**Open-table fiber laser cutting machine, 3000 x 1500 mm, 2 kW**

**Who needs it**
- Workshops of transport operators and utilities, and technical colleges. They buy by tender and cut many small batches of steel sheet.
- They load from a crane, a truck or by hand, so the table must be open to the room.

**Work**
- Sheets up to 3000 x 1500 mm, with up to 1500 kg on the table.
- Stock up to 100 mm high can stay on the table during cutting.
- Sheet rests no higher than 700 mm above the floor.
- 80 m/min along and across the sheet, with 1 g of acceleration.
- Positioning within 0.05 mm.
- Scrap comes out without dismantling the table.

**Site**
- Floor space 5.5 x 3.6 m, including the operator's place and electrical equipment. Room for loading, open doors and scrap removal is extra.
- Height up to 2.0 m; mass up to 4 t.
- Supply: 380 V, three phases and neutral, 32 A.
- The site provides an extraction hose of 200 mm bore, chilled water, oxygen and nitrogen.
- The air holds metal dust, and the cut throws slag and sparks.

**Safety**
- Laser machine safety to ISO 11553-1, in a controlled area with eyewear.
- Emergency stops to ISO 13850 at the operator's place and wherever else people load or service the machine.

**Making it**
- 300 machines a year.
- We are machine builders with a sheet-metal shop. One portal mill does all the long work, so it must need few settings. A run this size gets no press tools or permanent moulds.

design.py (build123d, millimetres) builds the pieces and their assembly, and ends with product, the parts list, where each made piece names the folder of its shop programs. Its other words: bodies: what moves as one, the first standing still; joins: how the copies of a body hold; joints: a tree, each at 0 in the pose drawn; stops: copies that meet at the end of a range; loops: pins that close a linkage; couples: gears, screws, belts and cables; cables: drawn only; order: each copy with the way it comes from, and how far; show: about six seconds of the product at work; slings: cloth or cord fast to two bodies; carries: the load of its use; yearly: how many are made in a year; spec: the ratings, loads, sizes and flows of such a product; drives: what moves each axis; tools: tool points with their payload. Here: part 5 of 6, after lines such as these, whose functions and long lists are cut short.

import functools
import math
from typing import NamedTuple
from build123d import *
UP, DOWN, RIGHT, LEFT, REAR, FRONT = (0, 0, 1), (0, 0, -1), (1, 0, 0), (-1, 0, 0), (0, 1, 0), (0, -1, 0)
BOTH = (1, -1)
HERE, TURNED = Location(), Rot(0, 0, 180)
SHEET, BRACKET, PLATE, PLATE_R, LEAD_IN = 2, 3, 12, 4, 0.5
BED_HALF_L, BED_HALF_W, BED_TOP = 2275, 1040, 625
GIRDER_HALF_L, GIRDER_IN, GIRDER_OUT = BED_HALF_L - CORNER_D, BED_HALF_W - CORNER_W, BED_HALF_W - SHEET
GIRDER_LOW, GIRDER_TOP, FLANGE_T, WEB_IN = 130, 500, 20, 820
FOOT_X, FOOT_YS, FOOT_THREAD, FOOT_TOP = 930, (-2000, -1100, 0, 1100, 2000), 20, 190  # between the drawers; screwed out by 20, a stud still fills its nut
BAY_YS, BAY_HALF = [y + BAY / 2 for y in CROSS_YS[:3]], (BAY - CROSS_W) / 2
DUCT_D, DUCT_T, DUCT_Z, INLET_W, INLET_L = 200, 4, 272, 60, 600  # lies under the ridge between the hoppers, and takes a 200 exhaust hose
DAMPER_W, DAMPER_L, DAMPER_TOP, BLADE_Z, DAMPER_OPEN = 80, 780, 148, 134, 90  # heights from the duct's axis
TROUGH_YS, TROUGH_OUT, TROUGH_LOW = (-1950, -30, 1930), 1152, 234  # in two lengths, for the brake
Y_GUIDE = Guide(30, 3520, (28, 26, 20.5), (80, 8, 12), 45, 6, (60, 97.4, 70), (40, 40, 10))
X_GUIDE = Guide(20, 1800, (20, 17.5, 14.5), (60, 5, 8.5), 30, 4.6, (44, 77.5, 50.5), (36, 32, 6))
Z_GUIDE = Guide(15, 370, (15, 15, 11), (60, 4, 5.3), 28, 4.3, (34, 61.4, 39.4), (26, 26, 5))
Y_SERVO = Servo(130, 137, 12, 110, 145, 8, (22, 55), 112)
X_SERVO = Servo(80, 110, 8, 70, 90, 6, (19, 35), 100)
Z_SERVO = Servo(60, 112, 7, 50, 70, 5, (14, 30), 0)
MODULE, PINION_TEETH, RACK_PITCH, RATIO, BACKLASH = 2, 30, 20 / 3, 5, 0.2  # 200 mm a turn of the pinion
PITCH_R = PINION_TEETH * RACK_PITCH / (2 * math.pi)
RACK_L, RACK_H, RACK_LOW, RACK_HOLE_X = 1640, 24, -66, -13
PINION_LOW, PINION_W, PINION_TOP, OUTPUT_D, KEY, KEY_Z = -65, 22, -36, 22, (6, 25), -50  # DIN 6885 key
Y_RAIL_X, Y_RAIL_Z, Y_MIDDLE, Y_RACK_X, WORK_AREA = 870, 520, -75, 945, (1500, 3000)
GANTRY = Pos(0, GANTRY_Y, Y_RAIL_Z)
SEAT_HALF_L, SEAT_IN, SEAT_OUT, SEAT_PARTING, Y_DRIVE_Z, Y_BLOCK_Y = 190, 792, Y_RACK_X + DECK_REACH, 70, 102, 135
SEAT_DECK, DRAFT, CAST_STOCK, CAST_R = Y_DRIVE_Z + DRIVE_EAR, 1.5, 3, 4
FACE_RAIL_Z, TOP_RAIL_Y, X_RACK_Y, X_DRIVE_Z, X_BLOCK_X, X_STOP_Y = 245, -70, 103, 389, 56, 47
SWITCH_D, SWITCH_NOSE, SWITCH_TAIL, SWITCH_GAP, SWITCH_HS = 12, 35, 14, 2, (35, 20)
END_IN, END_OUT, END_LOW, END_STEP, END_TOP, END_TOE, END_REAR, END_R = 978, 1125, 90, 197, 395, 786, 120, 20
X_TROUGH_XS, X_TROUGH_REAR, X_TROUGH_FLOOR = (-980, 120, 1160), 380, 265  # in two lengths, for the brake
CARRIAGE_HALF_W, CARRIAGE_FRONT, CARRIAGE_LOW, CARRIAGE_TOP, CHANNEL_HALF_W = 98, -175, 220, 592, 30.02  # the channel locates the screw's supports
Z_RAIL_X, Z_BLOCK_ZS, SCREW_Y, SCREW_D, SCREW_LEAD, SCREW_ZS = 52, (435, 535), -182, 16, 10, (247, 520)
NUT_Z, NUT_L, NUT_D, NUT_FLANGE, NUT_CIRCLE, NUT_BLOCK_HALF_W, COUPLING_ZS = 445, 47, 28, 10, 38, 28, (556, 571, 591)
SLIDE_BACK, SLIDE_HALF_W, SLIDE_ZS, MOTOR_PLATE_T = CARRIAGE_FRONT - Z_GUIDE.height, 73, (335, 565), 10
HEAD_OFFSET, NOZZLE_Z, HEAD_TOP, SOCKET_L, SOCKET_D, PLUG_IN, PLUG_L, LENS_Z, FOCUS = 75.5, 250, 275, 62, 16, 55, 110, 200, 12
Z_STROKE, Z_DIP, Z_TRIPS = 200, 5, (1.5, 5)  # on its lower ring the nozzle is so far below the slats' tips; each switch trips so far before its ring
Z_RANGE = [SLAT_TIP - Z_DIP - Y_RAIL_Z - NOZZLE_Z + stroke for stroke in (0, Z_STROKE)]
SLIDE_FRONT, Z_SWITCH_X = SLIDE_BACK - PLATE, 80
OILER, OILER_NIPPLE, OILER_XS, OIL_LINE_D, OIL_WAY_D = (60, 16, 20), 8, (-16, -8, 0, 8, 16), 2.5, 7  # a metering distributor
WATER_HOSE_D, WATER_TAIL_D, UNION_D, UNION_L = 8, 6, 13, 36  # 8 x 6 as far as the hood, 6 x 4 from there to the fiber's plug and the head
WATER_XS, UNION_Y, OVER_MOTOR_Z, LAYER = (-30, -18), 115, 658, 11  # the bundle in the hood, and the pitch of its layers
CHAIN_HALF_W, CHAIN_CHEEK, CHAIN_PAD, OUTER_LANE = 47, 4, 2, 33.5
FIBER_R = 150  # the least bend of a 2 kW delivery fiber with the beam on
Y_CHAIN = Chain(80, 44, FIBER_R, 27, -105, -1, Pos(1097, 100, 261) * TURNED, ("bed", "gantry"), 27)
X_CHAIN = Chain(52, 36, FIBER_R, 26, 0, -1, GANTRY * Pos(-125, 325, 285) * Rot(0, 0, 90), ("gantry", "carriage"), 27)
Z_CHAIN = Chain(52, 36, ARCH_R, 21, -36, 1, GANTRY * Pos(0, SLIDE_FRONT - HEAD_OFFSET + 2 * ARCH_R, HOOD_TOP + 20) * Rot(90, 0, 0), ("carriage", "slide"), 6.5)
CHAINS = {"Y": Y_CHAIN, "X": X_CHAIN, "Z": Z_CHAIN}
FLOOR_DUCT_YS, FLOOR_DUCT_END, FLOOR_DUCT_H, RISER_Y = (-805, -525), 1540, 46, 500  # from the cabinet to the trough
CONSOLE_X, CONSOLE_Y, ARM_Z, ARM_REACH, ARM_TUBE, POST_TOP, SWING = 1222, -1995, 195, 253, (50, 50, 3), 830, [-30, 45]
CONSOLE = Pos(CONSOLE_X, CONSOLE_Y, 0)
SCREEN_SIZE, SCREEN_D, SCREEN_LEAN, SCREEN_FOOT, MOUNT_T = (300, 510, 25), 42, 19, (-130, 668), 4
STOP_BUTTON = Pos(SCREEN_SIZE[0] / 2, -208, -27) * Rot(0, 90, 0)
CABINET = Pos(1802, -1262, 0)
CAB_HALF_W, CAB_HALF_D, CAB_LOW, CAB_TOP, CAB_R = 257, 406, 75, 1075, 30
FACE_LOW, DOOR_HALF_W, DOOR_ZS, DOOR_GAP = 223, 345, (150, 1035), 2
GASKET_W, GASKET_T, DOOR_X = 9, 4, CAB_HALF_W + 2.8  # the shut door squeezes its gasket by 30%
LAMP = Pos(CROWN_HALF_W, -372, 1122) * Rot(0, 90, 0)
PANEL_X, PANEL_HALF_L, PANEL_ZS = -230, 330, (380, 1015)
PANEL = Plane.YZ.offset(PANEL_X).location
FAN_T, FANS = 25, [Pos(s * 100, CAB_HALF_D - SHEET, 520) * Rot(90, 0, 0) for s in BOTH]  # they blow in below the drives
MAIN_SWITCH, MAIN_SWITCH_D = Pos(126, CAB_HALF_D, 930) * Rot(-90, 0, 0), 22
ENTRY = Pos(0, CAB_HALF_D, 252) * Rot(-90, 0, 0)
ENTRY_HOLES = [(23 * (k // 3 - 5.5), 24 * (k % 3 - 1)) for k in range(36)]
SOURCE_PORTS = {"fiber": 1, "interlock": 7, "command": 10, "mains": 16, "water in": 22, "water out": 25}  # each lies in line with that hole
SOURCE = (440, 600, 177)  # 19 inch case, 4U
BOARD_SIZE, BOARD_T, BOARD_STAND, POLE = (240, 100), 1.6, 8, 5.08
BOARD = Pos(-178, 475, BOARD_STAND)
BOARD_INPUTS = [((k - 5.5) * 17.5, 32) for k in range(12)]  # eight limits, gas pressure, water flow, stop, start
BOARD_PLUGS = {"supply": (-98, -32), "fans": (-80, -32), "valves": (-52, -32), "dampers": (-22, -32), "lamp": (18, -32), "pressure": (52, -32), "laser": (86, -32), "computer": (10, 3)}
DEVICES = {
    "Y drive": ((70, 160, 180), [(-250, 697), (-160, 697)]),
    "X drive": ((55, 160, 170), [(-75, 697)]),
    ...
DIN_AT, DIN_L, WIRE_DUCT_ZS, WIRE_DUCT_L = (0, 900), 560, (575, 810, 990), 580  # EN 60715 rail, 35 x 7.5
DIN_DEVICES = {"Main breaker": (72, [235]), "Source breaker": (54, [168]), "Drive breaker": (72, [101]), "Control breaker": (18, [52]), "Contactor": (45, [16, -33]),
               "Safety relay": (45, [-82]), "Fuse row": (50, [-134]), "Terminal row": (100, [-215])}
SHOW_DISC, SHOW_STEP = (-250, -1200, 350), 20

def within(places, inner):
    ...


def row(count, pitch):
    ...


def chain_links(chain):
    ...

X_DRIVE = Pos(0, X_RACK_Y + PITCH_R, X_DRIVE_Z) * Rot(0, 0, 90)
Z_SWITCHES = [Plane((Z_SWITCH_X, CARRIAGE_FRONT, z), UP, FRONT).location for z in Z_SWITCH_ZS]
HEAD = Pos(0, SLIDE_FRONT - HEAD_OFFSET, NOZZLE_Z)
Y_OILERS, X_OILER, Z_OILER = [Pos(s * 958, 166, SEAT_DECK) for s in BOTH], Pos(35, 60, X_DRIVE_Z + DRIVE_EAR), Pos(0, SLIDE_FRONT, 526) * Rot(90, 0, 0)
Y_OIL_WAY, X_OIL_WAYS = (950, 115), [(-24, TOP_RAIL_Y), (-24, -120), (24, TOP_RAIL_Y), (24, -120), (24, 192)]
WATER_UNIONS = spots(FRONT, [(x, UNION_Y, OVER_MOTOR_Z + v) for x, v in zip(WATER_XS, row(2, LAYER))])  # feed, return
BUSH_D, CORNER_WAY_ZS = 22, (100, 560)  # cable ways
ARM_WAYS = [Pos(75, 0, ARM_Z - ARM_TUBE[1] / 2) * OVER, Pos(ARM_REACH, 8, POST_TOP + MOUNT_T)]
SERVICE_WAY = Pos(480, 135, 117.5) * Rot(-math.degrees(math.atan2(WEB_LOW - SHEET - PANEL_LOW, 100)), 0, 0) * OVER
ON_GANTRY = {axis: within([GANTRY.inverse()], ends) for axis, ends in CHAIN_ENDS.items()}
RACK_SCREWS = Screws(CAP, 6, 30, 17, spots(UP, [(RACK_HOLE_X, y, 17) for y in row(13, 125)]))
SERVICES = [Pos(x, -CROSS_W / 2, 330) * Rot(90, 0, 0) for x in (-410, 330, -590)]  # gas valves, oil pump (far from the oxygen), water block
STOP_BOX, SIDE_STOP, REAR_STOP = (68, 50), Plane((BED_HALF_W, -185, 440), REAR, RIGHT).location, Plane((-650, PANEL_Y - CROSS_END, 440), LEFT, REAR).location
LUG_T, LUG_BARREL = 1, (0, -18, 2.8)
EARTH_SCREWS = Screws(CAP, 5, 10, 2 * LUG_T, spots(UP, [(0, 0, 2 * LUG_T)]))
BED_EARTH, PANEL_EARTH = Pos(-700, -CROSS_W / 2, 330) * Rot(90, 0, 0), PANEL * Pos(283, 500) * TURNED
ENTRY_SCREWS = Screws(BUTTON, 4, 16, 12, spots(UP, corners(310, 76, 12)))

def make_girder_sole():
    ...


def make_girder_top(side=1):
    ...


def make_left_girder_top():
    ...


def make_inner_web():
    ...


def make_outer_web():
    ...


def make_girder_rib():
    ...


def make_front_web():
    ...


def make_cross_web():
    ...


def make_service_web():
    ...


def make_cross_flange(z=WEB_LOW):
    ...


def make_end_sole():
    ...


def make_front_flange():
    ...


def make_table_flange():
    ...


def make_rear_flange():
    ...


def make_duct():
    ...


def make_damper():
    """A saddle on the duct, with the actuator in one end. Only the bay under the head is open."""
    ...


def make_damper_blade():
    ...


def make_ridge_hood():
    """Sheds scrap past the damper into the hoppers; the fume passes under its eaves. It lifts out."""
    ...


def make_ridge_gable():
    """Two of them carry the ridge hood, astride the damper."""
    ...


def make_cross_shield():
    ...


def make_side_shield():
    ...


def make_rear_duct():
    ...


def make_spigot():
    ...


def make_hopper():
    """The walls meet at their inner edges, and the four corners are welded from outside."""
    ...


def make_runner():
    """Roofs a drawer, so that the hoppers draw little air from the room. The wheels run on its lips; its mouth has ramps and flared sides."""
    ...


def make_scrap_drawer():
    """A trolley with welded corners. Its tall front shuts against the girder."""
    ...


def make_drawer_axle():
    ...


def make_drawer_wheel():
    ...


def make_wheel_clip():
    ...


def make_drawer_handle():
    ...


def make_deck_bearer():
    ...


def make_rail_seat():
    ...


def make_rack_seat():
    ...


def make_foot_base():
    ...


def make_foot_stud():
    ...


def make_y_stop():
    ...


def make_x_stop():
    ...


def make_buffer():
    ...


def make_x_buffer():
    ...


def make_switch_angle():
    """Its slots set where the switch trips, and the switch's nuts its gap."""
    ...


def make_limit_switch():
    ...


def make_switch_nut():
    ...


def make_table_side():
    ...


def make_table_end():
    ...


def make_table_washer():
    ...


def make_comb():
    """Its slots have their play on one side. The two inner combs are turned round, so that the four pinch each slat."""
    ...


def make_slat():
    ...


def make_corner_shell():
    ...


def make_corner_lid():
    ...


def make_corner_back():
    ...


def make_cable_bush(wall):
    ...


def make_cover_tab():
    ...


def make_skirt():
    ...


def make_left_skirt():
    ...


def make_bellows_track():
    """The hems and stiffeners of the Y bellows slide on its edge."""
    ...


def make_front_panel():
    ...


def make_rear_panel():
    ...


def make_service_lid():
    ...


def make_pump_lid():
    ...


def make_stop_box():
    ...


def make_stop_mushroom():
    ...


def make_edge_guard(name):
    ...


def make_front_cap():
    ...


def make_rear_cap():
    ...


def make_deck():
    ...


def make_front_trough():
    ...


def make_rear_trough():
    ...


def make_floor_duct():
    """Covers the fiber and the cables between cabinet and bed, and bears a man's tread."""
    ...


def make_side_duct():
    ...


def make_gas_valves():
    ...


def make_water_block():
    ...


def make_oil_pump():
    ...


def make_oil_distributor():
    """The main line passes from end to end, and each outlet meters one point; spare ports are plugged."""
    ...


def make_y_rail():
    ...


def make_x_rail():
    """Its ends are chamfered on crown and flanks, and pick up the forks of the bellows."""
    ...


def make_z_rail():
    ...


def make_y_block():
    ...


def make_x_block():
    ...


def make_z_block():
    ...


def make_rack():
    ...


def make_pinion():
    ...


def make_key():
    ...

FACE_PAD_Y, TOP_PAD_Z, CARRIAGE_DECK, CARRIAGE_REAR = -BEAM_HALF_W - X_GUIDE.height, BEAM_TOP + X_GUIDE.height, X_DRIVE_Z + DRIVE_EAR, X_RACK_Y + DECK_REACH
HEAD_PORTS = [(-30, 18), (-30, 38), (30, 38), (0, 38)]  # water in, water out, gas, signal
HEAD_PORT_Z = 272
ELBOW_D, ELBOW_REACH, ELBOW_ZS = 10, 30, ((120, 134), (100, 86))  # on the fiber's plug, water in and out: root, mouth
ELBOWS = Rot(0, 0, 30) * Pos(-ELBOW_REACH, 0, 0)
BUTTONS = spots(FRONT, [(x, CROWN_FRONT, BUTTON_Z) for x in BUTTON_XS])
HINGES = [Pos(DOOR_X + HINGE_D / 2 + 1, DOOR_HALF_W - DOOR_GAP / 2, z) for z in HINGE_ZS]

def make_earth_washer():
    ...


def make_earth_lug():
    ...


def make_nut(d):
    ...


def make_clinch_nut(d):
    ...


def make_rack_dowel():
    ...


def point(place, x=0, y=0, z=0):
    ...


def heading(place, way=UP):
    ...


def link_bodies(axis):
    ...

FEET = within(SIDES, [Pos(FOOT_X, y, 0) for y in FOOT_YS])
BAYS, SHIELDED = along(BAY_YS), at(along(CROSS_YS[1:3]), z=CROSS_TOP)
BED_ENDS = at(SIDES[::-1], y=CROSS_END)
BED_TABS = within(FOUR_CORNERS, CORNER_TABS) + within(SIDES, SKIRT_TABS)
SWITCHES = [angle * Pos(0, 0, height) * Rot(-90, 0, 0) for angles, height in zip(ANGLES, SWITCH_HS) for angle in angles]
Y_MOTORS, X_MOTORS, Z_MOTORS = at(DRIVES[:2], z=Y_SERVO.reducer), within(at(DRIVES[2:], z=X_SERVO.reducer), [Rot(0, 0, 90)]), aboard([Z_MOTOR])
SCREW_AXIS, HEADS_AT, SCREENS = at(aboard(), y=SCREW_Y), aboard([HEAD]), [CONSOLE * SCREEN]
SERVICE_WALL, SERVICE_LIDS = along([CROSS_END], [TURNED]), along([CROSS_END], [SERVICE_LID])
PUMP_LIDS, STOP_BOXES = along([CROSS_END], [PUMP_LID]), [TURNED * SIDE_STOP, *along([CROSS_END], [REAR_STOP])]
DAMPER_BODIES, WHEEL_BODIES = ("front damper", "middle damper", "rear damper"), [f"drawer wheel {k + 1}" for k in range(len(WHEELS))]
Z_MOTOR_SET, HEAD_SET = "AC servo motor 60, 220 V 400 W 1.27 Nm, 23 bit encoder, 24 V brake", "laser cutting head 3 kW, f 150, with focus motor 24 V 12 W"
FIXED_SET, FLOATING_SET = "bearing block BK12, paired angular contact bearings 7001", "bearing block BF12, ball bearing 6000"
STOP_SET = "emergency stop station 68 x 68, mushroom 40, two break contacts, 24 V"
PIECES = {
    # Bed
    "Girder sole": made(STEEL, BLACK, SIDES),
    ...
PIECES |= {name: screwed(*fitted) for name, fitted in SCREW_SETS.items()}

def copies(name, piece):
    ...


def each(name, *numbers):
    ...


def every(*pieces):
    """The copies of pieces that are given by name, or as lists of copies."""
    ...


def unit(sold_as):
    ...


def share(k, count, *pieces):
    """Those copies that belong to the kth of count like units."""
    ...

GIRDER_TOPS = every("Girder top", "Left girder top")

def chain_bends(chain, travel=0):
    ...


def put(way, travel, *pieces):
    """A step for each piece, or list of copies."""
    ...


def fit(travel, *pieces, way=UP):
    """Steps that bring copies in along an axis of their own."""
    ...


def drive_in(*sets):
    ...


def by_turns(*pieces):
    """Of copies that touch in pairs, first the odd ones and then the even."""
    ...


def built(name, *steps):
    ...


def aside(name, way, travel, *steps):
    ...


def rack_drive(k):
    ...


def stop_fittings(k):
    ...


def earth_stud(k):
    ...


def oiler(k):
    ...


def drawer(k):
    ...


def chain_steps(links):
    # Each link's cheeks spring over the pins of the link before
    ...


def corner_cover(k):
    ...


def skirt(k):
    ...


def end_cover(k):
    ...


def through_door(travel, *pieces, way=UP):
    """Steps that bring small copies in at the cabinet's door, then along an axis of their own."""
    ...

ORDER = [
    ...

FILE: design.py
    *put(UP, 400, "Sole nut", "Girder rib", "Outer web", every("Duct", "Rear duct", "Spigot"), *by_turns("Hopper"), "Deck bearer", GIRDER_TOPS, *by_turns("Rail seat", "Rack seat"), "Bellows track"),
    *put(RIGHT, 30, "Arm stub", "Stub plate"),
    *[step for k in range(len(FEET)) for step in aside(f"foot {k + 1}", DOWN, 70, put(UP, 90, share(k, len(FEET), "Foot base", "Foot stud"), each("Foot nut", k + 1)))],
    *[step for k in range(len(BAYS)) for step in drawer(k)],
    *put(UP, 200, *[share(k, len(BAYS), "Damper", "Damper blade") for k in range(len(BAYS))]), *put(UP, 60, "Damper screw"),
    *[step for k in range(len(BAYS)) for step in aside(f"ridge {k + 1}", UP, 200, put(DOWN, 100, *[share(k, len(BAYS), name) for name in ("Ridge hood", "Ridge gable")]))],
    *put(REAR, 30, "Gas valves", "Oil pump", "Water block"), *drive_in("Service screw"), *earth_stud(1),
    # Y guides
    *put(UP, 60, "Y rail"), *drive_in("Y rail screw"), *put(REAR, 1850, "Y block"),
    *put(UP, 60, "Y stop"), *drive_in("Y stop screw"), *put(UP, 40, "Buffer"), *drive_in("Buffer screw"), *stop_fittings(0), *stop_fittings(1),
    *put(UP, 40, each("Rack", 1, 3)), *fit(40, each("Rack", 2, 4), way=RIGHT), *drive_in(each("Rack screw")[:-len(RACK_SCREWS.spots)]), *put(UP, 40, each("Rack dowel")[:-2]),
    # Covers and table
    *[step for k in range(4) for step in corner_cover(k)], *skirt(0), *skirt(1), *drive_in(each("Tab screw")[:2 * len(BED_TABS)], "Skirt screw"), *fit(15, "Cable bush"),
    *put(RIGHT, 30, "Front trough", "Rear trough"), *drive_in("Trough screw"), *put(UP, 60, "Riser guard", each("Y chain end", 1)), *drive_in(share(0, 2, "Y chain screw")),
    *put(FRONT, 250, "Front panel"), *aside("rear panel", REAR, 250, put(UP, 20, "Rear panel"), fit(10, "Service lid nut", "Service guard")),
    *drive_in("Panel top screw", "Panel low screw"), *fit(10, "Service lid", "Service lid screw", "Pump lid", "Pump lid screw"), *fit(65, unit(STOP_SET), "Stop box screw"),
    *put(UP, 160, every("Front cap", "Rear cap")), *drive_in(each("Cap screw")[:-3]), *put(UP, 160, "Deck"), *drive_in(each("Cap screw")[-3:]),
    *aside("table", UP, 160, put(UP, 130, each("Table end", 1), "Table side", "Comb", each("Table end", 2))), *put(UP, 160, "Table washer", "Table screw", every("Cross shield", "Side shield"), "Slat"),
    # Gantry
    *aside("beam", UP, 100, put(UP, 20, "Beam"), put(DOWN, 30, "Beam dowel", "Beam seat"), drive_in("Beam screw")), *put(UP, 80, "Y block screw"),
    *fit(40, "X rail"), *drive_in("X rail screw"), *put(RIGHT, 1000, "X block"),
    *put(UP, 40, each("Rack", 5)), *drive_in(share(4, 5, "Rack screw")), *put(UP, 40, share(4, 5, "Rack dowel")),
    *put(UP, 30, "X stop"), *drive_in("X stop screw"), *fit(25, "X buffer"), *stop_fittings(2),
    *rack_drive(0), *rack_drive(1), *oiler(0), *oiler(1),
    *put(RIGHT, 30, "Y chain bracket"), *drive_in("Y bracket screw"), *put(DOWN, 30, each("Y chain end", 2)), *drive_in(share(1, 2, "Y chain screw")),
    *end_cover(0), *end_cover(1), *drive_in(each("Tab screw")[2 * len(BED_TABS):]),
    *put(REAR, 30, "Left trough", "Right trough"), *drive_in("X trough screw"), *put(UP, 80, "Trough guard", each("X chain end", 1)), *drive_in(share(0, 2, "X chain screw")),
    # Carriage and Z unit
    *put(UP, 200, "Carriage"), *drive_in("X block screw"), *oiler(2), *rack_drive(2), {"put": each("Pinion guard"), "path": [[0, 140, 0], [0, 0, 400]]}, *drive_in("Guard screw"), *put(UP, 200, "Beam bellows"),
    *fit(40, "Z rail", "Z switch"), *drive_in("Z rail screw", "Z switch screw"), *put(UP, 200, "Z block"),
    *aside("ball screw", FRONT, 80, put(UP, 20, every("Ball screw", "Ball nut")), put(UP, 130, "Nut block"), drive_in("Ball nut screw"),
           put(UP, 70, each("Stop ring", 2), unit(FIXED_SET), "Bearing nut"), put(DOWN, 30, each("Stop ring", 1), unit(FLOATING_SET))),
    *drive_in("Fixed support screw", "Floating support screw"),
    *put(UP, 60, "Clamp coupling", share(0, 2, "Z dowel"), "Motor plate"), *drive_in("Motor plate screw"), *put(UP, 50, every("Z motor", "Z rotor")), *drive_in("Z motor screw"),
    *put(FRONT, 30, "Z slide"), *drive_in("Z block screw", "Nut block screw"), *fit(30, share(1, 2, "Z dowel")), *oiler(3),
    *put(FRONT, 30, "Z chain bracket"), *drive_in("Z bracket screw"), *put(FRONT, 150, unit(HEAD_SET)), *drive_in("Head screw"), *put(UP, PLUG_IN + 5, "Fiber plug"),
    *put(FRONT, 30, each("Z chain end", 2)), *drive_in(share(1, 2, "Z chain screw")),
    *aside("hood", UP, 540, put(UP, 20, "Hood top", "Chain angle"), put(RIGHT, 20, "Right hood side"), put(LEFT, 20, "Left hood side", "Chain shelf"),
           fit(10, "Hood nut", "Hood guard")), *drive_in("Hood screw"),
    *put(UP, 60, each("X chain end", 2), each("Z chain end", 1)), *drive_in(share(1, 2, "X chain screw"), share(0, 2, "Z chain screw")),
    *[{"put": [union], "path": [[0, -60, -60], [-CARRIAGE_HALF_W, 0, 0]]} for union in each("Water union")[::-1]],
    *fit(20, "Hood lid", way=RIGHT), *put(REAR, 20, "Hood hatch"), *put(UP, 20, "Roof lid"), *drive_in("Lid screw", "Hatch screw", "Roof screw"),
    *aside("head cover", FRONT, 200, put(UP, 20, "Head cover", "Head cover lid"), fit(10, "Head cover nut"), put(REAR, 180, "Window")), *drive_in("Head cover screw"),
    # Chains and bellows
    *chain_steps(every("Y chain link", "X chain link", "Z chain link")),
    *put(UP, 100, every("Front bellows", "Rear bellows")),
    *aside("floor duct", RIGHT, 150, put(UP, 20, "Side duct", "Floor duct")), *drive_in("Floor duct screw"),
    # Console
    *put(RIGHT, 30, "Clevis"), *drive_in("Clevis screw"),
    *aside("arm", RIGHT, 70, put(UP, 20, "Knuckle"), put(RIGHT, 20, "Arm tube"), put(UP, 60, "Post", "Screen mount"), put(FRONT, 20, "Tray bearer"), put(UP, 20, "Tray rib", "Tray skin", "Tray rim")),
    *put(FRONT, 60, "Pivot washer"), *drive_in("Pivot screw"), *put(DOWN, 30, *by_turns("Pivot spring"), "Pivot nut", "Swing screw"), *fit(15, "Arm bush", "Post bush"),
    *aside("screen", heading(SCREENS[0]), 30, fit(50, "Screen back", "Screen rim", "Screen guard", "Stop button"), fit(35, each("Panel nut", 4), way=DOWN), fit(50, "Screen")), *drive_in("Screen screw"),
    # Cabinet
    *put(UP, 20, "Cabinet shell"), *put(DOWN, 20, "Castor bearer"),
    *put(LEFT, 30, "Door stop"), *put(FRONT, 20, "Cabinet front", "Face rim", "Face skin"), *aside("back", REAR, 20, put(UP, 20, "Cabinet back"), fit(10, "Entry nut")), *put(RIGHT, 20, "Hinge pin"),
    *put(UP, 220, every("Crown cheek", "Lamp cheek"), "Crown"), *put(RIGHT, 20, "Door gasket"),
    *[{"put": [mat], "path": [[-60 * s, 0, 0], [0, -20, -200], [2 * CAB_HALF_W, 0, 0]]} for s, mat in zip(BOTH, each("Vent mat"))],
    *put(DOWN, 20, *[share(k, 4, "Castor", "Castor wheel") for k in range(4)]), *drive_in("Castor screw"),
    *fit(40, "Push button"), *put(RIGHT, 30, every("Lamp base", "Green tier", "Amber tier", "Red tier")), *through_door(45, each("Panel nut", 1, 2, 3), way=DOWN),
    *through_door(30, "Fan"), *put(REAR, 30, "Filter mat", "Filter grille"), *drive_in("Fan screw"), *through_door(15, "Fan nut"), *through_door(30, "Main switch", way=DOWN), *fit(30, "Main switch knob", "Cable entry"), *drive_in("Entry screw"),
    *aside("panel", RIGHT, 520, put(UP, 20, "Mounting panel"), put(LEFT, 30, "Standoff", "Unit nut"), fit(10, "Mounting nut"), earth_stud(2), fit(10, each("Earth nut", 1)),
           fit(30, every(*DEVICES, "DIN rail", "Wire duct", "Terminal board")), drive_in("Device screw", "DIN screw", "Wire duct screw", "Board screw"), fit(30, every(*DIN_DEVICES))), *drive_in("Mounting screw"),
    {"put": ["Laser source-1"], "path": [[0, 0, DOOR_ZS[0] + GASKET_W + 6 - CAB_LOW], [500, 0, 0]]}, *drive_in("Source screw"),
    *built("door", put(UP, 20, "Door"), put(LEFT, 20, "Door stiffener"), put(RIGHT, 50, "Hinge socket", *[share(k, 2, "Lock barrel", "Lock plug") for k in range(2)]), put(LEFT, 20, "Lock nut", "Lock cam"),
           earth_stud(3), fit(10, each("Earth nut", 2))),
    {"put": ["@door"], "turn": {"at": point(CABINET * HINGES[0]), "axis": UP, "angle": 150}, "from": UP, "travel": 25},
]


# Cables. A lane (u, v) is a cable's place across and through its bundle.

STILL_LANES = (-132, -43)  # on the floor, ahead of the bundle that goes to the chains


def lay(d, body, points, place=HERE):
    """A cable's stations along a line through points. Each corner has a bend of four diameters, or of the radius that a fourth number gives."""
    points = [p for k, p in enumerate(points) if not k or math.dist(p[:3], points[k - 1][:3]) > 1]
    radii, points = [(*p, 4 * d)[3] for p in points[1:]], [Vector(point(place, *p[:3])) for p in points]
    legs = [q - p for p, q in zip(points, points[1:])]
    backs = [0, *[r * math.tan(math.radians(min(u.get_angle(v), 150)) / 2) for r, u, v in zip(radii, legs, legs[1:])], 0]
    room = [min(1, 0.99 * leg.length / max(a + b, 1)) for leg, a, b in zip(legs, backs, backs[1:])]
    stations = [(points[0], legs[0])]
    for k, (u, v) in enumerate(zip(legs, legs[1:])):
        back = backs[k + 1] * min(room[k:k + 2])
        if back > 0.5:
            stations += [(points[k + 1] - u.normalized() * back, u), (points[k + 1] + v.normalized() * back, v)]
    return [[body, point(HERE, *p), heading(HERE, way.normalized())] for p, way in [*stations, (points[-1], legs[-1])]]


def wide(*points):
    return [(*p[:3], FIBER_R) for p in points]


def in_chain(axis, u, v):
    chain = CHAINS[axis]
    return [[body, point(link, u, chain.pitch / 2, v), heading(link, REAR)] for body, link in zip([chain.bodies[0], *link_bodies(axis), chain.bodies[1]], chain_links(chain))]


def plug(name, socket, copy=0, aside=0):
    """Where a lead meets a unit on the panel."""
    if name in DIN_DEVICES:
        return point(PANEL, DIN_AT[0] + DIN_DEVICES[name][1][copy] + aside, DIN_AT[1] + 32 * socket, 50)
    (_, h, depth), places = DEVICES[name]
    return point(PANEL, places[copy][0] + aside, places[copy][1] + socket * h / 3, depth)


def pad(spot):
    return point(PANEL * BOARD, *spot, BOARD_T)


def source_port(name):
    x, _, z = point(ENTRY, *ENTRY_HOLES[SOURCE_PORTS[name]])
    return [(x, SOURCE[1] / 2 + 15, z), (x, SOURCE[1] / 2 + 60, z)]


def leave_cabinet(start, hole, reach):
    """From a plug, the main switch or a port of the source, out through a hole of the entry frame."""
    x, y, z = point(ENTRY, *ENTRY_HOLES[hole])
    if isinstance(start, str):
        inside = source_port(start)
    else:
        across = [(5 * hole, *start[1:]), (5 * hole, start[1], z + 85), (x, y - 55, z + 85)]
        inside = [start, *across * (start[1] < SOURCE[1] / 2), (x, y - 55, z)]
    return [point(CABINET, *p) for p in [*inside, (x, y + ENTRY_SCREWS.grip, z)]] + wide(point(CABINET, x, y + reach + z - ENTRY.position.Z, z))

def over_floor(way, u, z):
    """Down from the cabinet's entry to a lane in the floor duct."""
    return [*way, *wide((way[-1][0], FLOOR_DUCT_YS[1] - 134 + u, z))]


def into_trough(way, u, v):
    """Through both ducts, and up through the trough's floor in one loop."""
    way, (x, _, z) = over_floor(way, u, 16 - v), point(Y_CHAIN.place, -u, 0, v)
    (_, y, low, _), top = way[-1], 2 * FIBER_R + 36 + v
    return way + wide((x, y, low), (x, RISER_Y + v, low), (x, RISER_Y + v, top), (x, RISER_Y - 215, top), (x, RISER_Y - 320, z))


def out_of_bay(port, lane, low=5):
    """From a port in the service bay, down through the rear panel; from the pump's side, under the spigot."""
    x, y, _ = point(BED_ENDS[1] * SERVICE_WAY, row(13, 13)[lane])
    return [port, *([(*port[:2], port[2] - 25), (x, y, 170)] if port[0] > 0 else [(*port[:2], 160), (x, y, 160)]), (x, y, low)]


def from_bay(port, lane, u, v):
    """Out of the service bay, beneath the girder and into the trough's rear end."""
    (x, _, z), down, y = point(Y_CHAIN.place, -u, 0, v), out_of_bay(port, lane, 60 + v), TROUGH_YS[-1] + 120
    return [*down, (down[-1][0], y, 100 + v), (x, y, 100 + v), (x, y - 80, z)]


def to_gantry(way_in, d, lane, points):
    """Through the Y chain, and on along points from the gantry's origin."""
    u, v = lane
    end = point(ON_GANTRY["Y"][1], -u, Y_CHAIN.pitch / 2 + 12, v)
    return lay(d, "bed", [*way_in, point(Y_CHAIN.place, -u, -20, v)]) + in_chain("Y", -u, v) + lay(d, "gantry", [end, *points], GANTRY)


def riser(lane, y, top, r=60):
    """Up from the Y chain's end at y, and through the X trough."""
    x, _, z = point(ON_GANTRY["Y"][1], -lane[0], 0, lane[1])
    return [(x, y, z, r), (x, y, top, r)]


def to_end_cover(side, way_in, d, lane, points):
    """Through the back of an end cover; the left one is reached along the trough."""
    x, _, z = points[0]
    y, floor = 185 + lane[0], X_TROUGH_FLOOR + 16
    crossing = [(950, y, floor), (-950, y, floor), (x, y, z)] if side < 0 else [(x, END_REAR + 25, z)]
    return to_gantry(way_in, d, lane, riser(lane, 208 + lane[0] * (side < 0), crossing[0][2], 3.5 * d) + crossing + points)


def to_y_motor(side, socket, *bundle):
    x, y, z = motor_plug(Y_SERVO, Y_MOTORS[side < 0], socket)
    turn = x + side * (30 - socket * side * 7)
    return to_end_cover(side, *bundle, [(turn, y, z), (x, y, z)])


def to_x_switch(side, *bundle):
    x, y, z = point(GANTRY.inverse() * SWITCHES[4 + (side < 0)], z=-SWITCH_TAIL)
    return to_end_cover(side, *bundle, [(side * 1070, 78, z + 12), (side * 907, 78, z + 12), (side * 907, y + 14, z + 12), (x, y + 14, z), (x, y, z)])


def motor_plug(servo, place, socket):
    return point(GANTRY.inverse() * place, servo.square / 2 + 18, 10 * socket, 0.78 * servo.length - 12)


def x_chain_mouth(lane):
    return point(ON_GANTRY["X"][0], lane[0], -20, -lane[1])


def through_x_chain(d, lane, points):
    u, v = lane
    return in_chain("X", u, -v) + lay(d, "carriage", [point(GANTRY.inverse() * chain_links(X_CHAIN)[-1], u, X_CHAIN.pitch / 2 + 6, -v), *points], GANTRY)


def into_hood(lane):
    """From the X chain's end through the back of the hood, inside the fiber's bend."""
    (u, v), (_, y, z) = lane, ON_GANTRY["X"][1].position
    return [(0.7 * u - 46, y + u, z + v, 62 + u), (0.7 * u - 46, 225 + u / 2, z + v)]


def to_carriage(x_lane, way_in, d, lane, points):
    mouth = x_chain_mouth(x_lane)
    return to_gantry(way_in, d, lane, [*riser(lane, mouth[1] - 35, mouth[2]), (800, *mouth[1:]), mouth]) + through_x_chain(d, x_lane, into_hood(x_lane) + points)


def over_x_motor(lane, x):
    """Up behind the X motor, and over it and the fiber to x."""
    foot, z = into_hood(lane)[-1], OVER_MOTOR_Z + lane[1]
    return [(*foot[:2], z), (x, 165 + x / 2, z)]


def to_x_motor(socket, *bundle):
    x, y, z = motor_plug(X_SERVO, X_MOTORS[0], socket)
    side = x - 30 - 4 * socket
    return to_carriage(*bundle, [(side, 185, z), (side, y, z), (x, y, z)])


def to_z_motor(socket, x_lane, *bundle):
    x, y, z = motor_plug(Z_SERVO, Z_MOTORS[0], socket)
    return to_carriage(x_lane, *bundle, [*over_x_motor(x_lane, 58 + x), (58 + x, 40, z - 20), (x, y + 40, z), (x, y, z)])


def to_z_switch(k, x_lane, *bundle):
    x, y, z = point(Z_SWITCHES[k], 14, 0, 7)
    side, top = x + 12, 645 + 6 * k
    down = [(side, y, z + 2), (x + 8, y, z - 8)] if k else [(side, y - 8, z + 60), (x, y, z + 20), (x, y, z)]
    return to_carriage(x_lane, *bundle, [*over_x_motor(x_lane, 82), (side, 100, top), (*down[0][:2], top), *down])


def z_chain_mouth(u):
    return point(ON_GANTRY["Z"][0], u, Z_CHAIN.pitch / 2 - 6)


def through_z_chain(d, u, points):
    return in_chain("Z", u, 0) + lay(d, "slide", [point(GANTRY.inverse() * chain_links(Z_CHAIN)[-1], u, Z_CHAIN.pitch - 15), *points], GANTRY)


def past_plug(u):
    x, y, z = point(HEAD, u, 0, HEAD_TOP + SOCKET_L + PLUG_L)
    return [(x, y, z - 15), (x + math.copysign(10, u), y + 10, z - 60)]


def into_head(port, run):
    return [point(HEAD, *port, HEAD_PORT_Z + up) for up in (run, 0)]


def into_elbow(k, run):
    root, mouth = ELBOW_ZS[k]
    return [point(HEAD * ELBOWS, z=HEAD_TOP + mouth + math.copysign(out, mouth - root)) for out in (run, 0)]


def to_slide(points, u, x_lane, way_in, d, lane):
    mouth, over = z_chain_mouth(u), over_x_motor(x_lane, u)
    return to_carriage(x_lane, way_in, d, lane, [*over, (*mouth[:2], over[-1][2]), mouth]) + through_z_chain(d, u, points)


def to_head(port, u, *bundle):
    return to_slide(past_plug(u) + into_head(port, 60), u, *bundle)


def to_union(k, x_lane, *bundle):
    return to_carriage(x_lane, *bundle, [*over_x_motor(x_lane, WATER_XS[k]), point(WATER_UNIONS[k])])


def water_tails(d):
    """From one union to the fiber's plug, on to the head, and from the other union to the head."""
    def tail(k, points):
        start, mouth = point(WATER_UNIONS[k]), z_chain_mouth(WATER_XS[k])
        return lay(d, "carriage", [start, (*mouth[:2], start[2]), mouth], GANTRY) + through_z_chain(d, WATER_XS[k], points)

    return [tail(0, [point(HEAD, WATER_XS[0], 0, HEAD_TOP + SOCKET_L + PLUG_L), *into_elbow(0, 10)]),
            lay(d, "slide", into_elbow(1, 15)[::-1] + into_head(HEAD_PORTS[0], 15), GANTRY),
            tail(1, past_plug(WATER_XS[1]) + into_head(HEAD_PORTS[1], 60))]


def fiber(x_lane, way_in, d, lane):
    """From the source to its plug on the head, with no bend under FIBER_R."""
    x_mouth, z_mouth, foot, (_, y, z, _) = x_chain_mouth(x_lane), z_chain_mouth(0), riser(lane, 245, 0)[0], into_hood(x_lane)[0]
    return (to_gantry(way_in, d, lane, [*wide(foot, (foot[0], *x_mouth[1:])), x_mouth])
            + through_x_chain(d, x_lane, [*wide((23, y, z), (*z_mouth[:2], 620)), z_mouth])
            + through_z_chain(d, 0, [point(HEAD, z=HEAD_TOP + SOCKET_L + PLUG_L)]))


def oil_port(oiler, side):
    """Out of one end of a distributor."""
    return [point(oiler, side * (OILER[0] / 2 + OILER_NIPPLE + run), 0, OILER[2] / 2) for run in (0, 15)]


def to_first_oiler(way_in, d, lane):
    port = oil_port(Y_OILERS[0], 1)
    return to_gantry(way_in, d, lane, [*riser(lane, 210, port[0][2], 4 * d), (port[1][0] + 20, *port[1][1:]), port[0]])


def oil_mains(d, x_lane, u):
    """On from the right beam seat to the left one, to the carriage and to the slide."""
    (right, left), under, over = Y_OILERS, X_TROUGH_FLOOR - BRACKET - d, X_TROUGH_FLOOR + d
    a, b, c = oil_port(right, -1), oil_port(left, 1), oil_port(left, -1)
    inlet, outlet, last, x_mouth, z_mouth = oil_port(X_OILER, -1), oil_port(X_OILER, 1), oil_port(Z_OILER, 1), x_chain_mouth(x_lane), z_chain_mouth(u)
    hood = into_hood(x_lane)
    x, _, z = hood[-1]
    return [lay(d, "gantry", [*a, (*a[1][:2], under), (*b[1][:2], under), *b[::-1]], GANTRY),
            lay(d, "gantry", [*c, (c[1][0], 240, over - 40), (c[1][0], 240, over), (0, 240, over), (0, *x_mouth[1:]), x_mouth], GANTRY)
            + through_x_chain(d, x_lane, [*hood, (x, inlet[0][1], z), (x, *inlet[0][1:]), inlet[0]]),
            lay(d, "carriage", [*outlet, (*outlet[1][:2], 560), (*z_mouth[:2], 620), z_mouth], GANTRY) + through_z_chain(d, u, [*past_plug(u), (*last[1][:2], last[1][2] + 30), *last[::-1]])]


def oil_lines():
    """From the distributors to the twelve guide blocks, the three pinions and the ball nut."""
    def line(body, oiler, outlet, points, run=12):
        start = [point(oiler, OILER_XS[outlet], -OILER[1] / 2 - OILER_NIPPLE - out, OILER[2] / 2) for out in (0, run)]
        return lay(OIL_LINE_D, body, start + points, GANTRY)

    lines, (way_x, way_y), low, end = [], Y_OIL_WAY, SEAT_PARTING - 5, Y_BLOCK_Y - Y_GUIDE.block[1] / 2
    for s, oiler in zip(BOTH, Y_OILERS):
        ways = [[(912, 78, low), (Y_RAIL_X, end - 30, 36), (Y_RAIL_X, end, 36)], [(912, 50, low), (912, -20, low), (Y_RAIL_X, 30 - end, 36), (Y_RAIL_X, -end, 36)],
                [(Y_RACK_X + 2, 16, low), (Y_RACK_X + 2, 3, Y_DRIVE_Z + RACK_LOW + RACK_H + 1.5)]]
        for k, way in enumerate(ways):
            down = [(way_x + 4 * (k - 1), way_y, z) for z in (SEAT_DECK + OILER[2] / 2, low)]
            lines.append(line("gantry", oiler, 2 + s * (k - 2), [(s * x, y, z) for x, y, z in down + way], 5))
    for k, (x, y) in enumerate(X_OIL_WAYS[:4]):
        top, port = CARRIAGE_DECK + 58 - 4 * k, TOP_PAD_Z - 1.5 if y == TOP_RAIL_Y else FACE_RAIL_Z + X_GUIDE.block[0] / 2 - 1
        out = point(X_OILER, OILER_XS[k], -OILER[1] / 2 - OILER_NIPPLE - 12)
        lines.append(line("carriage", X_OILER, k, [(*out[:2], top), *[(x, out[1], top)] * (x < 0), (x, y, top), (x, y, port)]))
    (x, y), top, z = X_OIL_WAYS[4], CARRIAGE_DECK + 35, X_DRIVE_Z + PINION_LOW + PINION_W / 2
    out, teeth = point(X_OILER, OILER_XS[4], -OILER[1] / 2 - OILER_NIPPLE - 12), point(X_DRIVE * Rot(0, 0, -23), PITCH_R + MODULE + 1)
    lines.append(line("carriage", X_OILER, 4, [(*out[:2], top), (56, y, top), (x, y, top), (x, y, z), (*teeth[:2], z)]))
    front, y, z, gap = SLIDE_FRONT - OILER[2] / 2, SLIDE_BACK + 7, sum(Z_BLOCK_ZS) / 2, (Z_BLOCK_ZS[1] - Z_BLOCK_ZS[0] - Z_GUIDE.block[1]) / 2
    for k, s, up in ((0, -1, 1), (1, -1, -1), (3, 1, -1), (4, 1, 1)):
        x, through = s * Z_RAIL_X - 0.8, z + 1.5 * up
        lines.append(line("slide", Z_OILER, k, [(s * 34, front, z + 11 + 2 * up), (x, front, through), (x, y, through), (x, y, z + up * gap)], 14 - 2 * up))
    x, side, flange = 1.8 - Z_RAIL_X, -NUT_BLOCK_HALF_W - 4.5, NUT_Z - NUT_FLANGE / 2
    lines.append(line("slide", Z_OILER, 2, [(-38, front, z + 4), (x, front, z), (x, y, z), (side, y, z), (side, SCREW_Y, z - 20), (side, SCREW_Y, flange), (-24, SCREW_Y, flange)], 20))
    return lines


def bed_lane(u, rearward):
    return BED_HALF_W + 10 - abs(u - STILL_LANES[rearward])


def under_bed(way_in, u, points):
    """Through the floor duct, and along the floor under the right girder."""
    way = over_floor(way_in, u, 5)
    (_, y, z, _), turn = way[-1], points[0][1]
    return [*way, *[(bed_lane(u, turn > y), corner, z) for corner in (y, turn)], *points]


def to_y_switch(k, way_in, d, u):
    (x, y, z), tail = (point(SWITCHES[k], z=-SWITCH_TAIL - out) for out in (30, 0))
    end, way = math.copysign(1, y), math.copysign(Y_RAIL_X, x)
    cross, inside, (low, high) = end * (1890 + 10 * (x > 0)), end * (GIRDER_HALF_L + 30), CORNER_WAY_ZS
    return lay(d, "bed", under_bed(way_in, u, [(way, cross, 5), (way, cross + end * 90, low), (way, inside, low), (way, inside, high), (way, inside - end * 70, high), (x, y + end * 90, z), (x, y, z), tail]))


def to_bay(port, lane, way_in, d, u):
    return lay(d, "bed", under_bed(way_in, u, out_of_bay(port, lane)[::-1]))


def to_damper(k, way_in, d, u):
    """Up between a hopper and its cross member, and round the duct."""
    y, r = BAY_YS[k] + DAMPER_L / 2 - 10, DUCT_D / 2 + d - 0.5
    return lay(d, "bed", under_bed(way_in, u, [(r, y + 70, 5), (r, y + 70, 100), (r, y, 170), (r, y, DUCT_Z + 42, r), (DAMPER_W / 2, y, DUCT_Z + 104)]))


def to_stop_box(k, way_in, d, u):
    gland = point(STOP_BOXES[k], 0, -STOP_BOX[0] / 2 - 14, 15)
    return lay(d, "bed", under_bed(way_in, u, [(*gland[:2], 5), gland]))


def to_console(way_in, d, u, lane, points):
    """Under the stub, across the pivot's axis, and up inside the arm."""
    (x, y, z), rise, bush = point(CONSOLE, -20, lane, GIRDER_LOW - 8), bed_lane(u, False), ARM_WAYS[0].position.X
    arm = ((20, lane, z), (bush, lane, z), (bush, lane, ARM_Z + 8), (ARM_REACH, 8 + lane, ARM_Z + 8), (ARM_REACH, 8 + lane, POST_TOP + 45))
    return (lay(d, "bed", under_bed(way_in, u, [(rise, y + 150, 5), (rise, y + 60, z), (rise, y, z), (x, y, z)]))
            + lay(d, "console", [*[point(CONSOLE, *p) for p in arm],
                                 *[point(SCREENS[0], *p) for p in ((95 + lane, -50, -SCREEN_D - 45), (95 + lane, -50, -SCREEN_D / 2), *points)]]))


def ducted(d, a, b):
    """A loom from plug to plug, by way of the wiring ducts."""
    lane = (a[1] + b[1] + a[2]) % 21 - 10
    x, side = PANEL_X + 25 + lane, math.copysign(WIRE_DUCT_L / 2 + 30, a[1] + b[1])
    rise = []
    for p in (a, b):
        z = min(WIRE_DUCT_ZS, key=lambda duct: abs(duct - p[2])) - lane / 2
        rise.append([p, (max(p[0], PANEL_X + 50) + 5 * d, *p[1:]), (max(p[0], PANEL_X + 50) + 5 * d, p[1], z), (x, p[1], z)])
    if rise[0][-1][2] == rise[1][-1][2] and abs(a[1] - b[1]) < 7 * d:  # neighbours are joined in front of the duct
        front = max(way[1][0] for way in rise)
        return d, lay(d, "bed", [a, (front, *a[1:]), (front, *b[1:]), b], CABINET)
    link = [(x, side, way[-1][2]) for way in rise] if rise[0][-1][2] != rise[1][-1][2] else []
    return d, lay(d, "bed", rise[0] + link + rise[1][::-1], CABINET)


def hung(d, a, x, *points):
    """A loom from a plug to a unit on the cabinet's walls."""
    return d, lay(d, "bed", [a, (x, *a[1:]), (x, a[1], points[0][2]), *points], CABINET)


def fan_lead(fan, pole, d=1.6):
    """A single core, from the mouth of its terminal."""
    x, y = BOARD_PLUGS["fans"]
    lane = FANS.index(fan)
    mouth, below = (point(PANEL * BOARD, x + pole, y - drop, BOARD_T + 2.5 + lane * d) for drop in (5, 24 - 4 * lane))
    front, end = (point(fan, pole, -58, z) for z in (50, FAN_T))
    return d, lay(d, "bed", [mouth, below, (160, *below[1:]), (160, below[1], front[2]), front, end], CABINET)


def door_strap(d):
    start, end = plug("Terminal row", -1, 0, -18), point(CABINET.inverse() * PIECES["Earth lug"].places[2], *LUG_BARREL)
    return (lay(d, "bed", [start, (60, *start[1:]), (60, 330, 800), (200, 330, 760), (200, 330, 680)], CABINET)
            + lay(d, "door", [(*end[:2], end[2] + 40), end], CABINET))


def cores(d, poles, a, b):
    """A single core for each pole, from below one unit on the rail to the top of another; each is given by its name and copy."""
    return [ducted(d, *[plug(name, socket, copy, x * DIN_DEVICES[name][0] / poles) for (name, copy), socket in ((a, -1), (b, 1))]) for x in row(poles, 1)]


def panel_looms():
    drives = [("Y drive", 0), ("Y drive", 1), ("X drive", 0), ("Z drive", 0)]
    bus = [plug(name, 1, k, 3) for name, k in drives] + [plug("Computer", 1, 0, -3)]
    fused = [(6, plug("Computer", 1, 0, 3)), (5, plug("Height controller", 1)), (5, pad(BOARD_PLUGS["supply"])), (4, plug("Safety relay", 1, 0, -18)), (4, plug("Safety relay", 1, 0, -12))]
    return [
        hung(17, plug("Main breaker", 1), 0, point(MAIN_SWITCH, 0, -115, -55), point(MAIN_SWITCH, 0, -35, -55)),
        *cores(5, 3, ("Main breaker", 0), ("Source breaker", 0)),
        *cores(5, 4, ("Main breaker", 0), ("Drive breaker", 0)),
        *cores(5, 2, ("Main breaker", 0), ("Control breaker", 0)),
        *cores(3.6, 4, ("Drive breaker", 0), ("Contactor", 0)),
        *cores(3.6, 4, ("Contactor", 0), ("Contactor", 1)),
        *[ducted(8, plug("Contactor", -1, 1, x), plug(name, 1, k, -3)) for x, (name, k) in zip(row(4, 11), drives)],
        hung(12, plug("Source breaker", -1), 130, (130, 250, 420), (source_port("mains")[0][0], 360, 340), *source_port("mains")[::-1]),
        ducted(6, plug("Control breaker", -1), plug("Mains filter", -1)),
        ducted(6, plug("Mains filter", 1), plug("Power supply", 1)),
        ducted(8, plug("Power supply", -1), plug("Fuse row", 1)),
        *[ducted(d, plug("Fuse row", -1, 0, x), end) for x, (d, end) in zip(row(5, 9), fused)],
        # The stop circuit: both contactors, each drive's STO pair, the brake, the source's interlock, the board's input, the reset button
        *[ducted(4, plug("Safety relay", 1, 0, 6 * k), plug("Contactor", 1, k)) for k in range(2)],
        *[ducted(4, plug("Safety relay", -1, 0, 5 * n - 20), plug(name, 0, k, -5)) for n, (name, k) in enumerate(drives)],
        ducted(4, plug("Safety relay", -1), plug("Z drive", 0, 0, 5)),
        hung(6, plug("Safety relay", 1, 0, 12), 145, (source_port("interlock")[0][0], 360, 400), *source_port("interlock")[::-1]),
        ducted(4, plug("Safety relay", 1, 0, -6), pad(BOARD_INPUTS[10])),
        *[hung(4, start, 40, point(button, z=-70), point(button, z=-30)) for start, button in zip((plug("Safety relay", 1, 0, 18), pad(BOARD_INPUTS[11])), BUTTONS)],
        # Commands: to the drives, the height controller, the board, and from the board to the source
        *[ducted(4, a, b) for a, b in zip(bus, bus[1:])],
        ducted(4, plug("Computer", 0, 0, -3), plug("Height controller", 0)),
        ducted(9, plug("Computer", 0, 0, 3), pad(BOARD_PLUGS["computer"])),
        hung(6, pad(BOARD_PLUGS["laser"]), -60, (source_port("command")[0][0], 360, 310), *source_port("command")[::-1]),
        *[fan_lead(fan, pole) for fan in FANS for pole in row(2, POLE)],
        hung(5, pad(BOARD_PLUGS["lamp"]), 170, point(LAMP, z=-55), point(LAMP, z=-12)),
    ], [ducted(4, end, plug("Terminal row", 1, 0, 8 * k - 44)) for k, end in enumerate(
        [point(PANEL_EARTH * Pos(0, 0, LUG_T), *LUG_BARREL), plug("Mains filter", 0), plug("Power supply", 0), *[plug(name, -1, k, 6) for name, k in drives]])]


def harness():
    bind = functools.partial
    power, encoder, signal, earth = "#e0701c rubber", "#2f7d3c rubber", "#505254 rubber", "green-yellow plastic"
    water, gas, oil = "#2a62c4 plastic", "black plastic", "white plastic"
    valves, pump, water_block = within(SERVICE_WALL, SERVICES)
    gas_ports = [(point(valves, -x, -40, 28), 2 + k) for k, x in enumerate(row(3, 36))]
    water_ports = [(point(water_block, -x, -40, 28), 7 + k) for k, x in enumerate(row(4, 26))]
    columns = [-OUTER_LANE, *row(5, 10.3)]
    y_lanes, x_lanes = ([[(u, v) for v in row(layers, LAYER)] for u in columns] for layers in (3, 2))
    hose_lanes = [(-OUTER_LANE, v) for v in row(4, 8)]
    moving = [  # diameter, finish, start, lane in the Y chain, way
        (WATER_HOSE_D, water, water_ports[2], hose_lanes[1], bind(to_union, 0, x_lanes[1][0])),
        (WATER_HOSE_D, water, water_ports[3], hose_lanes[2], bind(to_union, 1, x_lanes[1][1])),
        (8, gas, gas_ports[2], hose_lanes[3], bind(to_head, HEAD_PORTS[2], 23, x_lanes[3][0])),
        (4, oil, (point(pump, 0, -130, 55), 0), hose_lanes[0], to_first_oiler),
        (9, power, plug("Y drive", -1, 1), y_lanes[2][0], bind(to_y_motor, -1, 1)), (6, encoder, plug("Y drive", 0, 1), y_lanes[3][0], bind(to_y_motor, -1, -1)),
        (9, power, plug("Y drive", -1), y_lanes[4][0], bind(to_y_motor, 1, -1)), (6, encoder, plug("Y drive", 0), y_lanes[5][0], bind(to_y_motor, 1, 1)),
        (4, signal, pad(BOARD_INPUTS[4]), y_lanes[1][1], bind(to_x_switch, 1)), (4, signal, pad(BOARD_INPUTS[5]), y_lanes[1][0], bind(to_x_switch, -1)),
        (8, power, plug("X drive", -1), y_lanes[2][1], bind(to_x_motor, -1, x_lanes[0][0])), (6, encoder, plug("X drive", 0), y_lanes[3][1], bind(to_x_motor, 1, x_lanes[0][1])),
        (7, signal, plug("Height controller", -1), y_lanes[2][2], bind(to_head, HEAD_PORTS[3], 13, x_lanes[2][1])),
        (8, power, plug("Z drive", -1), y_lanes[3][2], bind(to_z_motor, 1, x_lanes[4][0])), (6, encoder, plug("Z drive", 0), y_lanes[4][1], bind(to_z_motor, -1, x_lanes[4][1])),
        (4, signal, pad(BOARD_INPUTS[6]), y_lanes[4][2], bind(to_z_switch, 0, x_lanes[5][0])), (4, signal, pad(BOARD_INPUTS[7]), y_lanes[5][2], bind(to_z_switch, 1, x_lanes[5][1])),
        (8, "#d8b820 rubber", "fiber", (OUTER_LANE, -6), bind(fiber, (OUTER_LANE, 2.5))),
    ]
    still = [  # those to the front of the bed come first
        (7, "black rubber", plug("Computer", -1), bind(to_console, lane=4, points=[(60, -50, -SCREEN_D / 2)])),
        (5, "black rubber", plug("Safety relay", -1, 0, 6), bind(to_console, lane=-4, points=[point(STOP_BUTTON, z=-60), point(STOP_BUTTON, z=-32)])),
        *[(4, signal, pad(BOARD_INPUTS[k]), bind(to_y_switch, k)) for k in (1, 2)],
        *[(4, signal, pad((BOARD_PLUGS["dampers"][0] + x, BOARD_PLUGS["dampers"][1])), bind(to_damper, k)) for k, x in enumerate(row(3, POLE))],
        *[(5, "black rubber", plug("Safety relay", -1, 0, 12 + 6 * k), bind(to_stop_box, k)) for k in range(2)],
        *[(4, signal, pad(BOARD_INPUTS[k]), bind(to_y_switch, k)) for k in (3, 0)],
        (6, signal, pad(BOARD_PLUGS["valves"]), bind(to_bay, point(valves, -50, -25, 42), 5)),
        (4, signal, pad(BOARD_PLUGS["pressure"]), bind(to_bay, point(valves, -50, -25, 32), 6)),
        (4, signal, pad(BOARD_INPUTS[8]), bind(to_bay, point(valves, 50, -25, 42), 1)),
        (4, signal, pad(BOARD_INPUTS[9]), bind(to_bay, point(water_block, -51, -25, 38), 11)),
        (4, earth, plug("Terminal row", -1, 0, -30), bind(to_bay, point(PIECES["Earth lug"].places[0], *LUG_BARREL), 12)),
    ]
    cables, entry, u = [], {}, STILL_LANES[0]

    def leave(d, start, reach):
        hole = SOURCE_PORTS[start] if isinstance(start, str) else max({*range(len(ENTRY_HOLES))} - {*entry, *SOURCE_PORTS.values()})
        entry[hole] = d
        return leave_cabinet(start, hole, reach)

    # The mains lead, and the hoses to the chiller and the gas bottles, are cut off where they lie on the floor
    for d, finish, start in ((17, "black rubber", point(MAIN_SWITCH, 0, 35, -55)), (12, water, "water out"), (12, water, "water in")):
        way, y = leave(d, start, 190), FLOOR_DUCT_YS[1] + 90 - 20 * len(entry)
        cables.append((d, finish, lay(d, "bed", [*way, (way[-1][0] - 80, y, d / 2), (TROUGH_OUT + 100, y, d / 2)])))
    for finish, ports in ((gas, gas_ports), (water, water_ports)):
        for way in (out_of_bay(*port, 4) for port in ports[:2]):
            cables.append((8, finish, lay(8, "bed", [*way, (way[-1][0], BED_HALF_L, 4)])))
    for d, finish, start, way in still:
        cables.append((d, finish, way(leave(d, start, 70), d, u + d / 2)))
        u += d + 1
    for d, finish, start, lane, way in moving:
        cables.append((d, finish, way(from_bay(*start, *lane) if isinstance(start, tuple) else into_trough(leave(d, start, 112), *lane), d, lane)))
    cables += [(WATER_TAIL_D, water, way) for way in water_tails(WATER_TAIL_D)]
    cables += [(4, oil, way) for way in oil_mains(4, x_lanes[2][0], 34)] + [(OIL_LINE_D, oil, way) for way in oil_lines()]
    looms, earths = panel_looms()
    looms.append((4, lay(4, "bed", [point(valves, 51, 55, 28), point(pump, -58, 55, 28)])))
    earths += [(4, door_strap(4)), hung(5, plug("Terminal row", -1, 0, -42), 100, *[point(MAIN_SWITCH, 18, y, -55) for y in (120, 35)])]
    cables += [(d, signal, way) for d, way in looms] + [(d, earth, way) for d, way in earths]
    return [{"d": d, "finish": finish, "through": way} for d, finish, way in cables], entry


CABLES, ENTRY_SIZES = harness()



def pose(x, y, z, focus, damper, seconds):
    links = {body: round(now - drawn, 4) for (axis, chain), travel in zip(CHAINS.items(), (y, x, z))
             for body, now, drawn in zip(link_bodies(axis), chain_bends(chain, travel), chain_bends(chain))}
    return {"move": {"x": round(x, 2), "y": round(y, 2), "z": round(z, 2), "focus": round(focus, 2), DAMPER_BODIES[0]: round(damper, 2), **links}, "seconds": round(seconds, 3), "steady": True}


def traverse(start, end, seconds):
    steps = math.ceil(max(abs(b - a) for a, b in zip(start, end)) / SHOW_STEP)
    return [pose(*[a + (b - a) * k / steps for a, b in zip(start, end)], seconds / steps) for k in range(1, steps + 1)]


def cutting_cycle():
    (x, y, r), depth = SHOW_DISC, (Z_RANGE[0] + Z_DIP + 3, -FOCUS / 2, DAMPER_OPEN)
    home, over, pierce = (0, 0, 0, 0, 0), (x, y - r, 0, 0, DAMPER_OPEN), (x, y - r, *depth)
    steps = math.ceil(2 * math.pi * r / SHOW_STEP)
    disc = [pose(x + r * math.sin(2 * math.pi * k / steps), y - r * math.cos(2 * math.pi * k / steps), *depth, 3.5 / steps) for k in range(1, steps + 1)]
    return [*traverse(home, over, 1.5), *traverse(over, pierce, 0.5), *disc, *traverse(pierce, over, 0.5), *traverse(over, home, 1.5)]


if __name__ == "__main__":
    assembly = Compound(children=[
        *copies("Girder sole", make_girder_sole()),  # Girder sole
        *copies("Girder top", make_girder_top()),  # Girder top
        *copies("Left girder top", make_left_girder_top()),  # Left girder top
        *copies("Inner web", make_inner_web()),  # Inner web
        *copies("Outer web", make_outer_web()),  # Outer web
        *copies("Girder rib", make_girder_rib()),  # Girder rib
        *copies("Front web", make_front_web()),  # Front web
        *copies("Cross web", make_cross_web()),  # Cross web
        *copies("Service web", make_service_web()),  # Service web
        *copies("Cross flange", make_cross_flange()),  # Cross flange
        *copies("End sole", make_end_sole()),  # End sole
        *copies("Front flange", make_front_flange()),  # Front flange
        *copies("Table flange", make_table_flange()),  # Table flange
        *copies("Rear flange", make_rear_flange()),  # Rear flange
        *copies("Duct", make_duct()),  # Duct
        *copies("Rear duct", make_rear_duct()),  # Rear duct
        *copies("Spigot", make_spigot()),  # Spigot
        *copies("Hopper", make_hopper()),  # Hopper
        *copies("Damper", make_damper()),  # Damper
        *copies("Damper blade", make_damper_blade()),  # Damper blade
        *copies("Ridge hood", make_ridge_hood()),  # Ridge hood
        *copies("Ridge gable", make_ridge_gable()),  # Ridge gable
        *copies("Cross shield", make_cross_shield()),  # Cross shield
        *copies("Side shield", make_side_shield()),  # Side shield
        *copies("Runner", make_runner()),  # Runner
        *copies("Scrap drawer", make_scrap_drawer()),  # Scrap drawer
        *copies("Drawer axle", make_drawer_axle()),  # Drawer axle
        *copies("Drawer wheel", make_drawer_wheel()),  # Drawer wheel
        *copies("Wheel clip", make_wheel_clip()),  # Wheel clip
        *copies("Drawer handle", make_drawer_handle()),  # Drawer handle
        *copies("Deck bearer", make_deck_bearer()),  # Deck bearer
        *copies("Rail seat", make_rail_seat()),  # Rail seat
        *copies("Rack seat", make_rack_seat()),  # Rack seat
        *copies("Bellows track", make_bellows_track()),  # Bellows track
        *copies("Foot base", make_foot_base()),  # Foot base
        *copies("Foot stud", make_foot_stud()),  # Foot stud
        *copies("Sole nut", make_nut(FOOT_THREAD)),  # Sole nut
        *copies("Foot nut", make_nut(FOOT_THREAD)),  # Foot nut
        *copies("Y stop", make_y_stop()),  # Y stop
        *copies("X stop", make_x_stop()),  # X stop
        *copies("Buffer", make_buffer()),  # Buffer
        *copies("X buffer", make_x_buffer()),  # X buffer
        *copies("Switch angle", make_switch_angle()),  # Switch angle
        *copies("Limit switch", make_limit_switch()),  # Limit switch
        *copies("Switch nut", make_switch_nut()),  # Switch nut
        *copies("Table side", make_table_side()),  # Table side
        *copies("Table end", make_table_end()),  # Table end
        *copies("Table washer", make_table_washer()),  # Table washer
        *copies("Comb", make_comb()),  # Comb
        *copies("Slat", make_slat()),  # Slat
        *copies("Corner shell", make_corner_shell()),  # Corner shell
        *copies("Corner lid", make_corner_lid()),  # Corner lid
        *copies("Corner back", make_corner_back()),  # Corner back
        *copies("Cover tab", make_cover_tab()),  # Cover tab
        *copies("Cable bush", make_cable_bush(SHEET)),  # Cable bush
        *copies("Skirt", make_skirt()),  # Skirt
        *copies("Left skirt", make_left_skirt()),  # Left skirt
        *copies("Front panel", make_front_panel()),  # Front panel
        *copies("Rear panel", make_rear_panel()),  # Rear panel
        *copies("Service lid", make_service_lid()),  # Service lid
        *copies("Pump lid", make_pump_lid()),  # Pump lid
        *copies("Stop box", make_stop_box()),  # Stop box
        *copies("Stop mushroom", make_stop_mushroom()),  # Stop mushroom
        *copies("Service lid nut", make_clinch_nut(4)),  # Service lid nut
        *copies("Service guard", make_edge_guard("Service guard")),  # Service guard
        *copies("Front cap", make_front_cap()),  # Front cap
        *copies("Rear cap", make_rear_cap()),  # Rear cap
        *copies("Deck", make_deck()),  # Deck
        *copies("Front trough", make_front_trough()),  # Front trough
        *copies("Rear trough", make_rear_trough()),  # Rear trough
        *copies("Riser guard", make_edge_guard("Riser guard")),  # Riser guard
        *copies("Floor duct", make_floor_duct()),  # Floor duct
        *copies("Side duct", make_side_duct()),  # Side duct
        *copies("Gas valves", make_gas_valves()),  # Gas valves
        *copies("Water block", make_water_block()),  # Water block
        *copies("Earth washer", make_earth_washer()),  # Earth washer
        *copies("Earth lug", make_earth_lug()),  # Earth lug
        *copies("Earth nut", make_nut(EARTH_SCREWS.d)),  # Earth nut
        *copies("Oil pump", make_oil_pump()),  # Oil pump
        *copies("Oil distributor", make_oil_distributor()),  # Oil distributor
        *copies("Y rail", make_y_rail()),  # Y rail
        *copies("Y block", make_y_block()),  # Y block

        *copies("X rail", make_x_rail()),  # X rail
        *copies("X block", make_x_block()),  # X block
        *copies("Z rail", make_z_rail()),  # Z rail
        *copies("Z block", make_z_block()),  # Z block
        *copies("Rack", make_rack()),  # Rack
        *copies("Pinion", make_pinion()),  # Pinion
        *copies("Rack dowel", make_rack_dowel()),  # Rack dowel
        *copies("Key", make_key()),  # Key
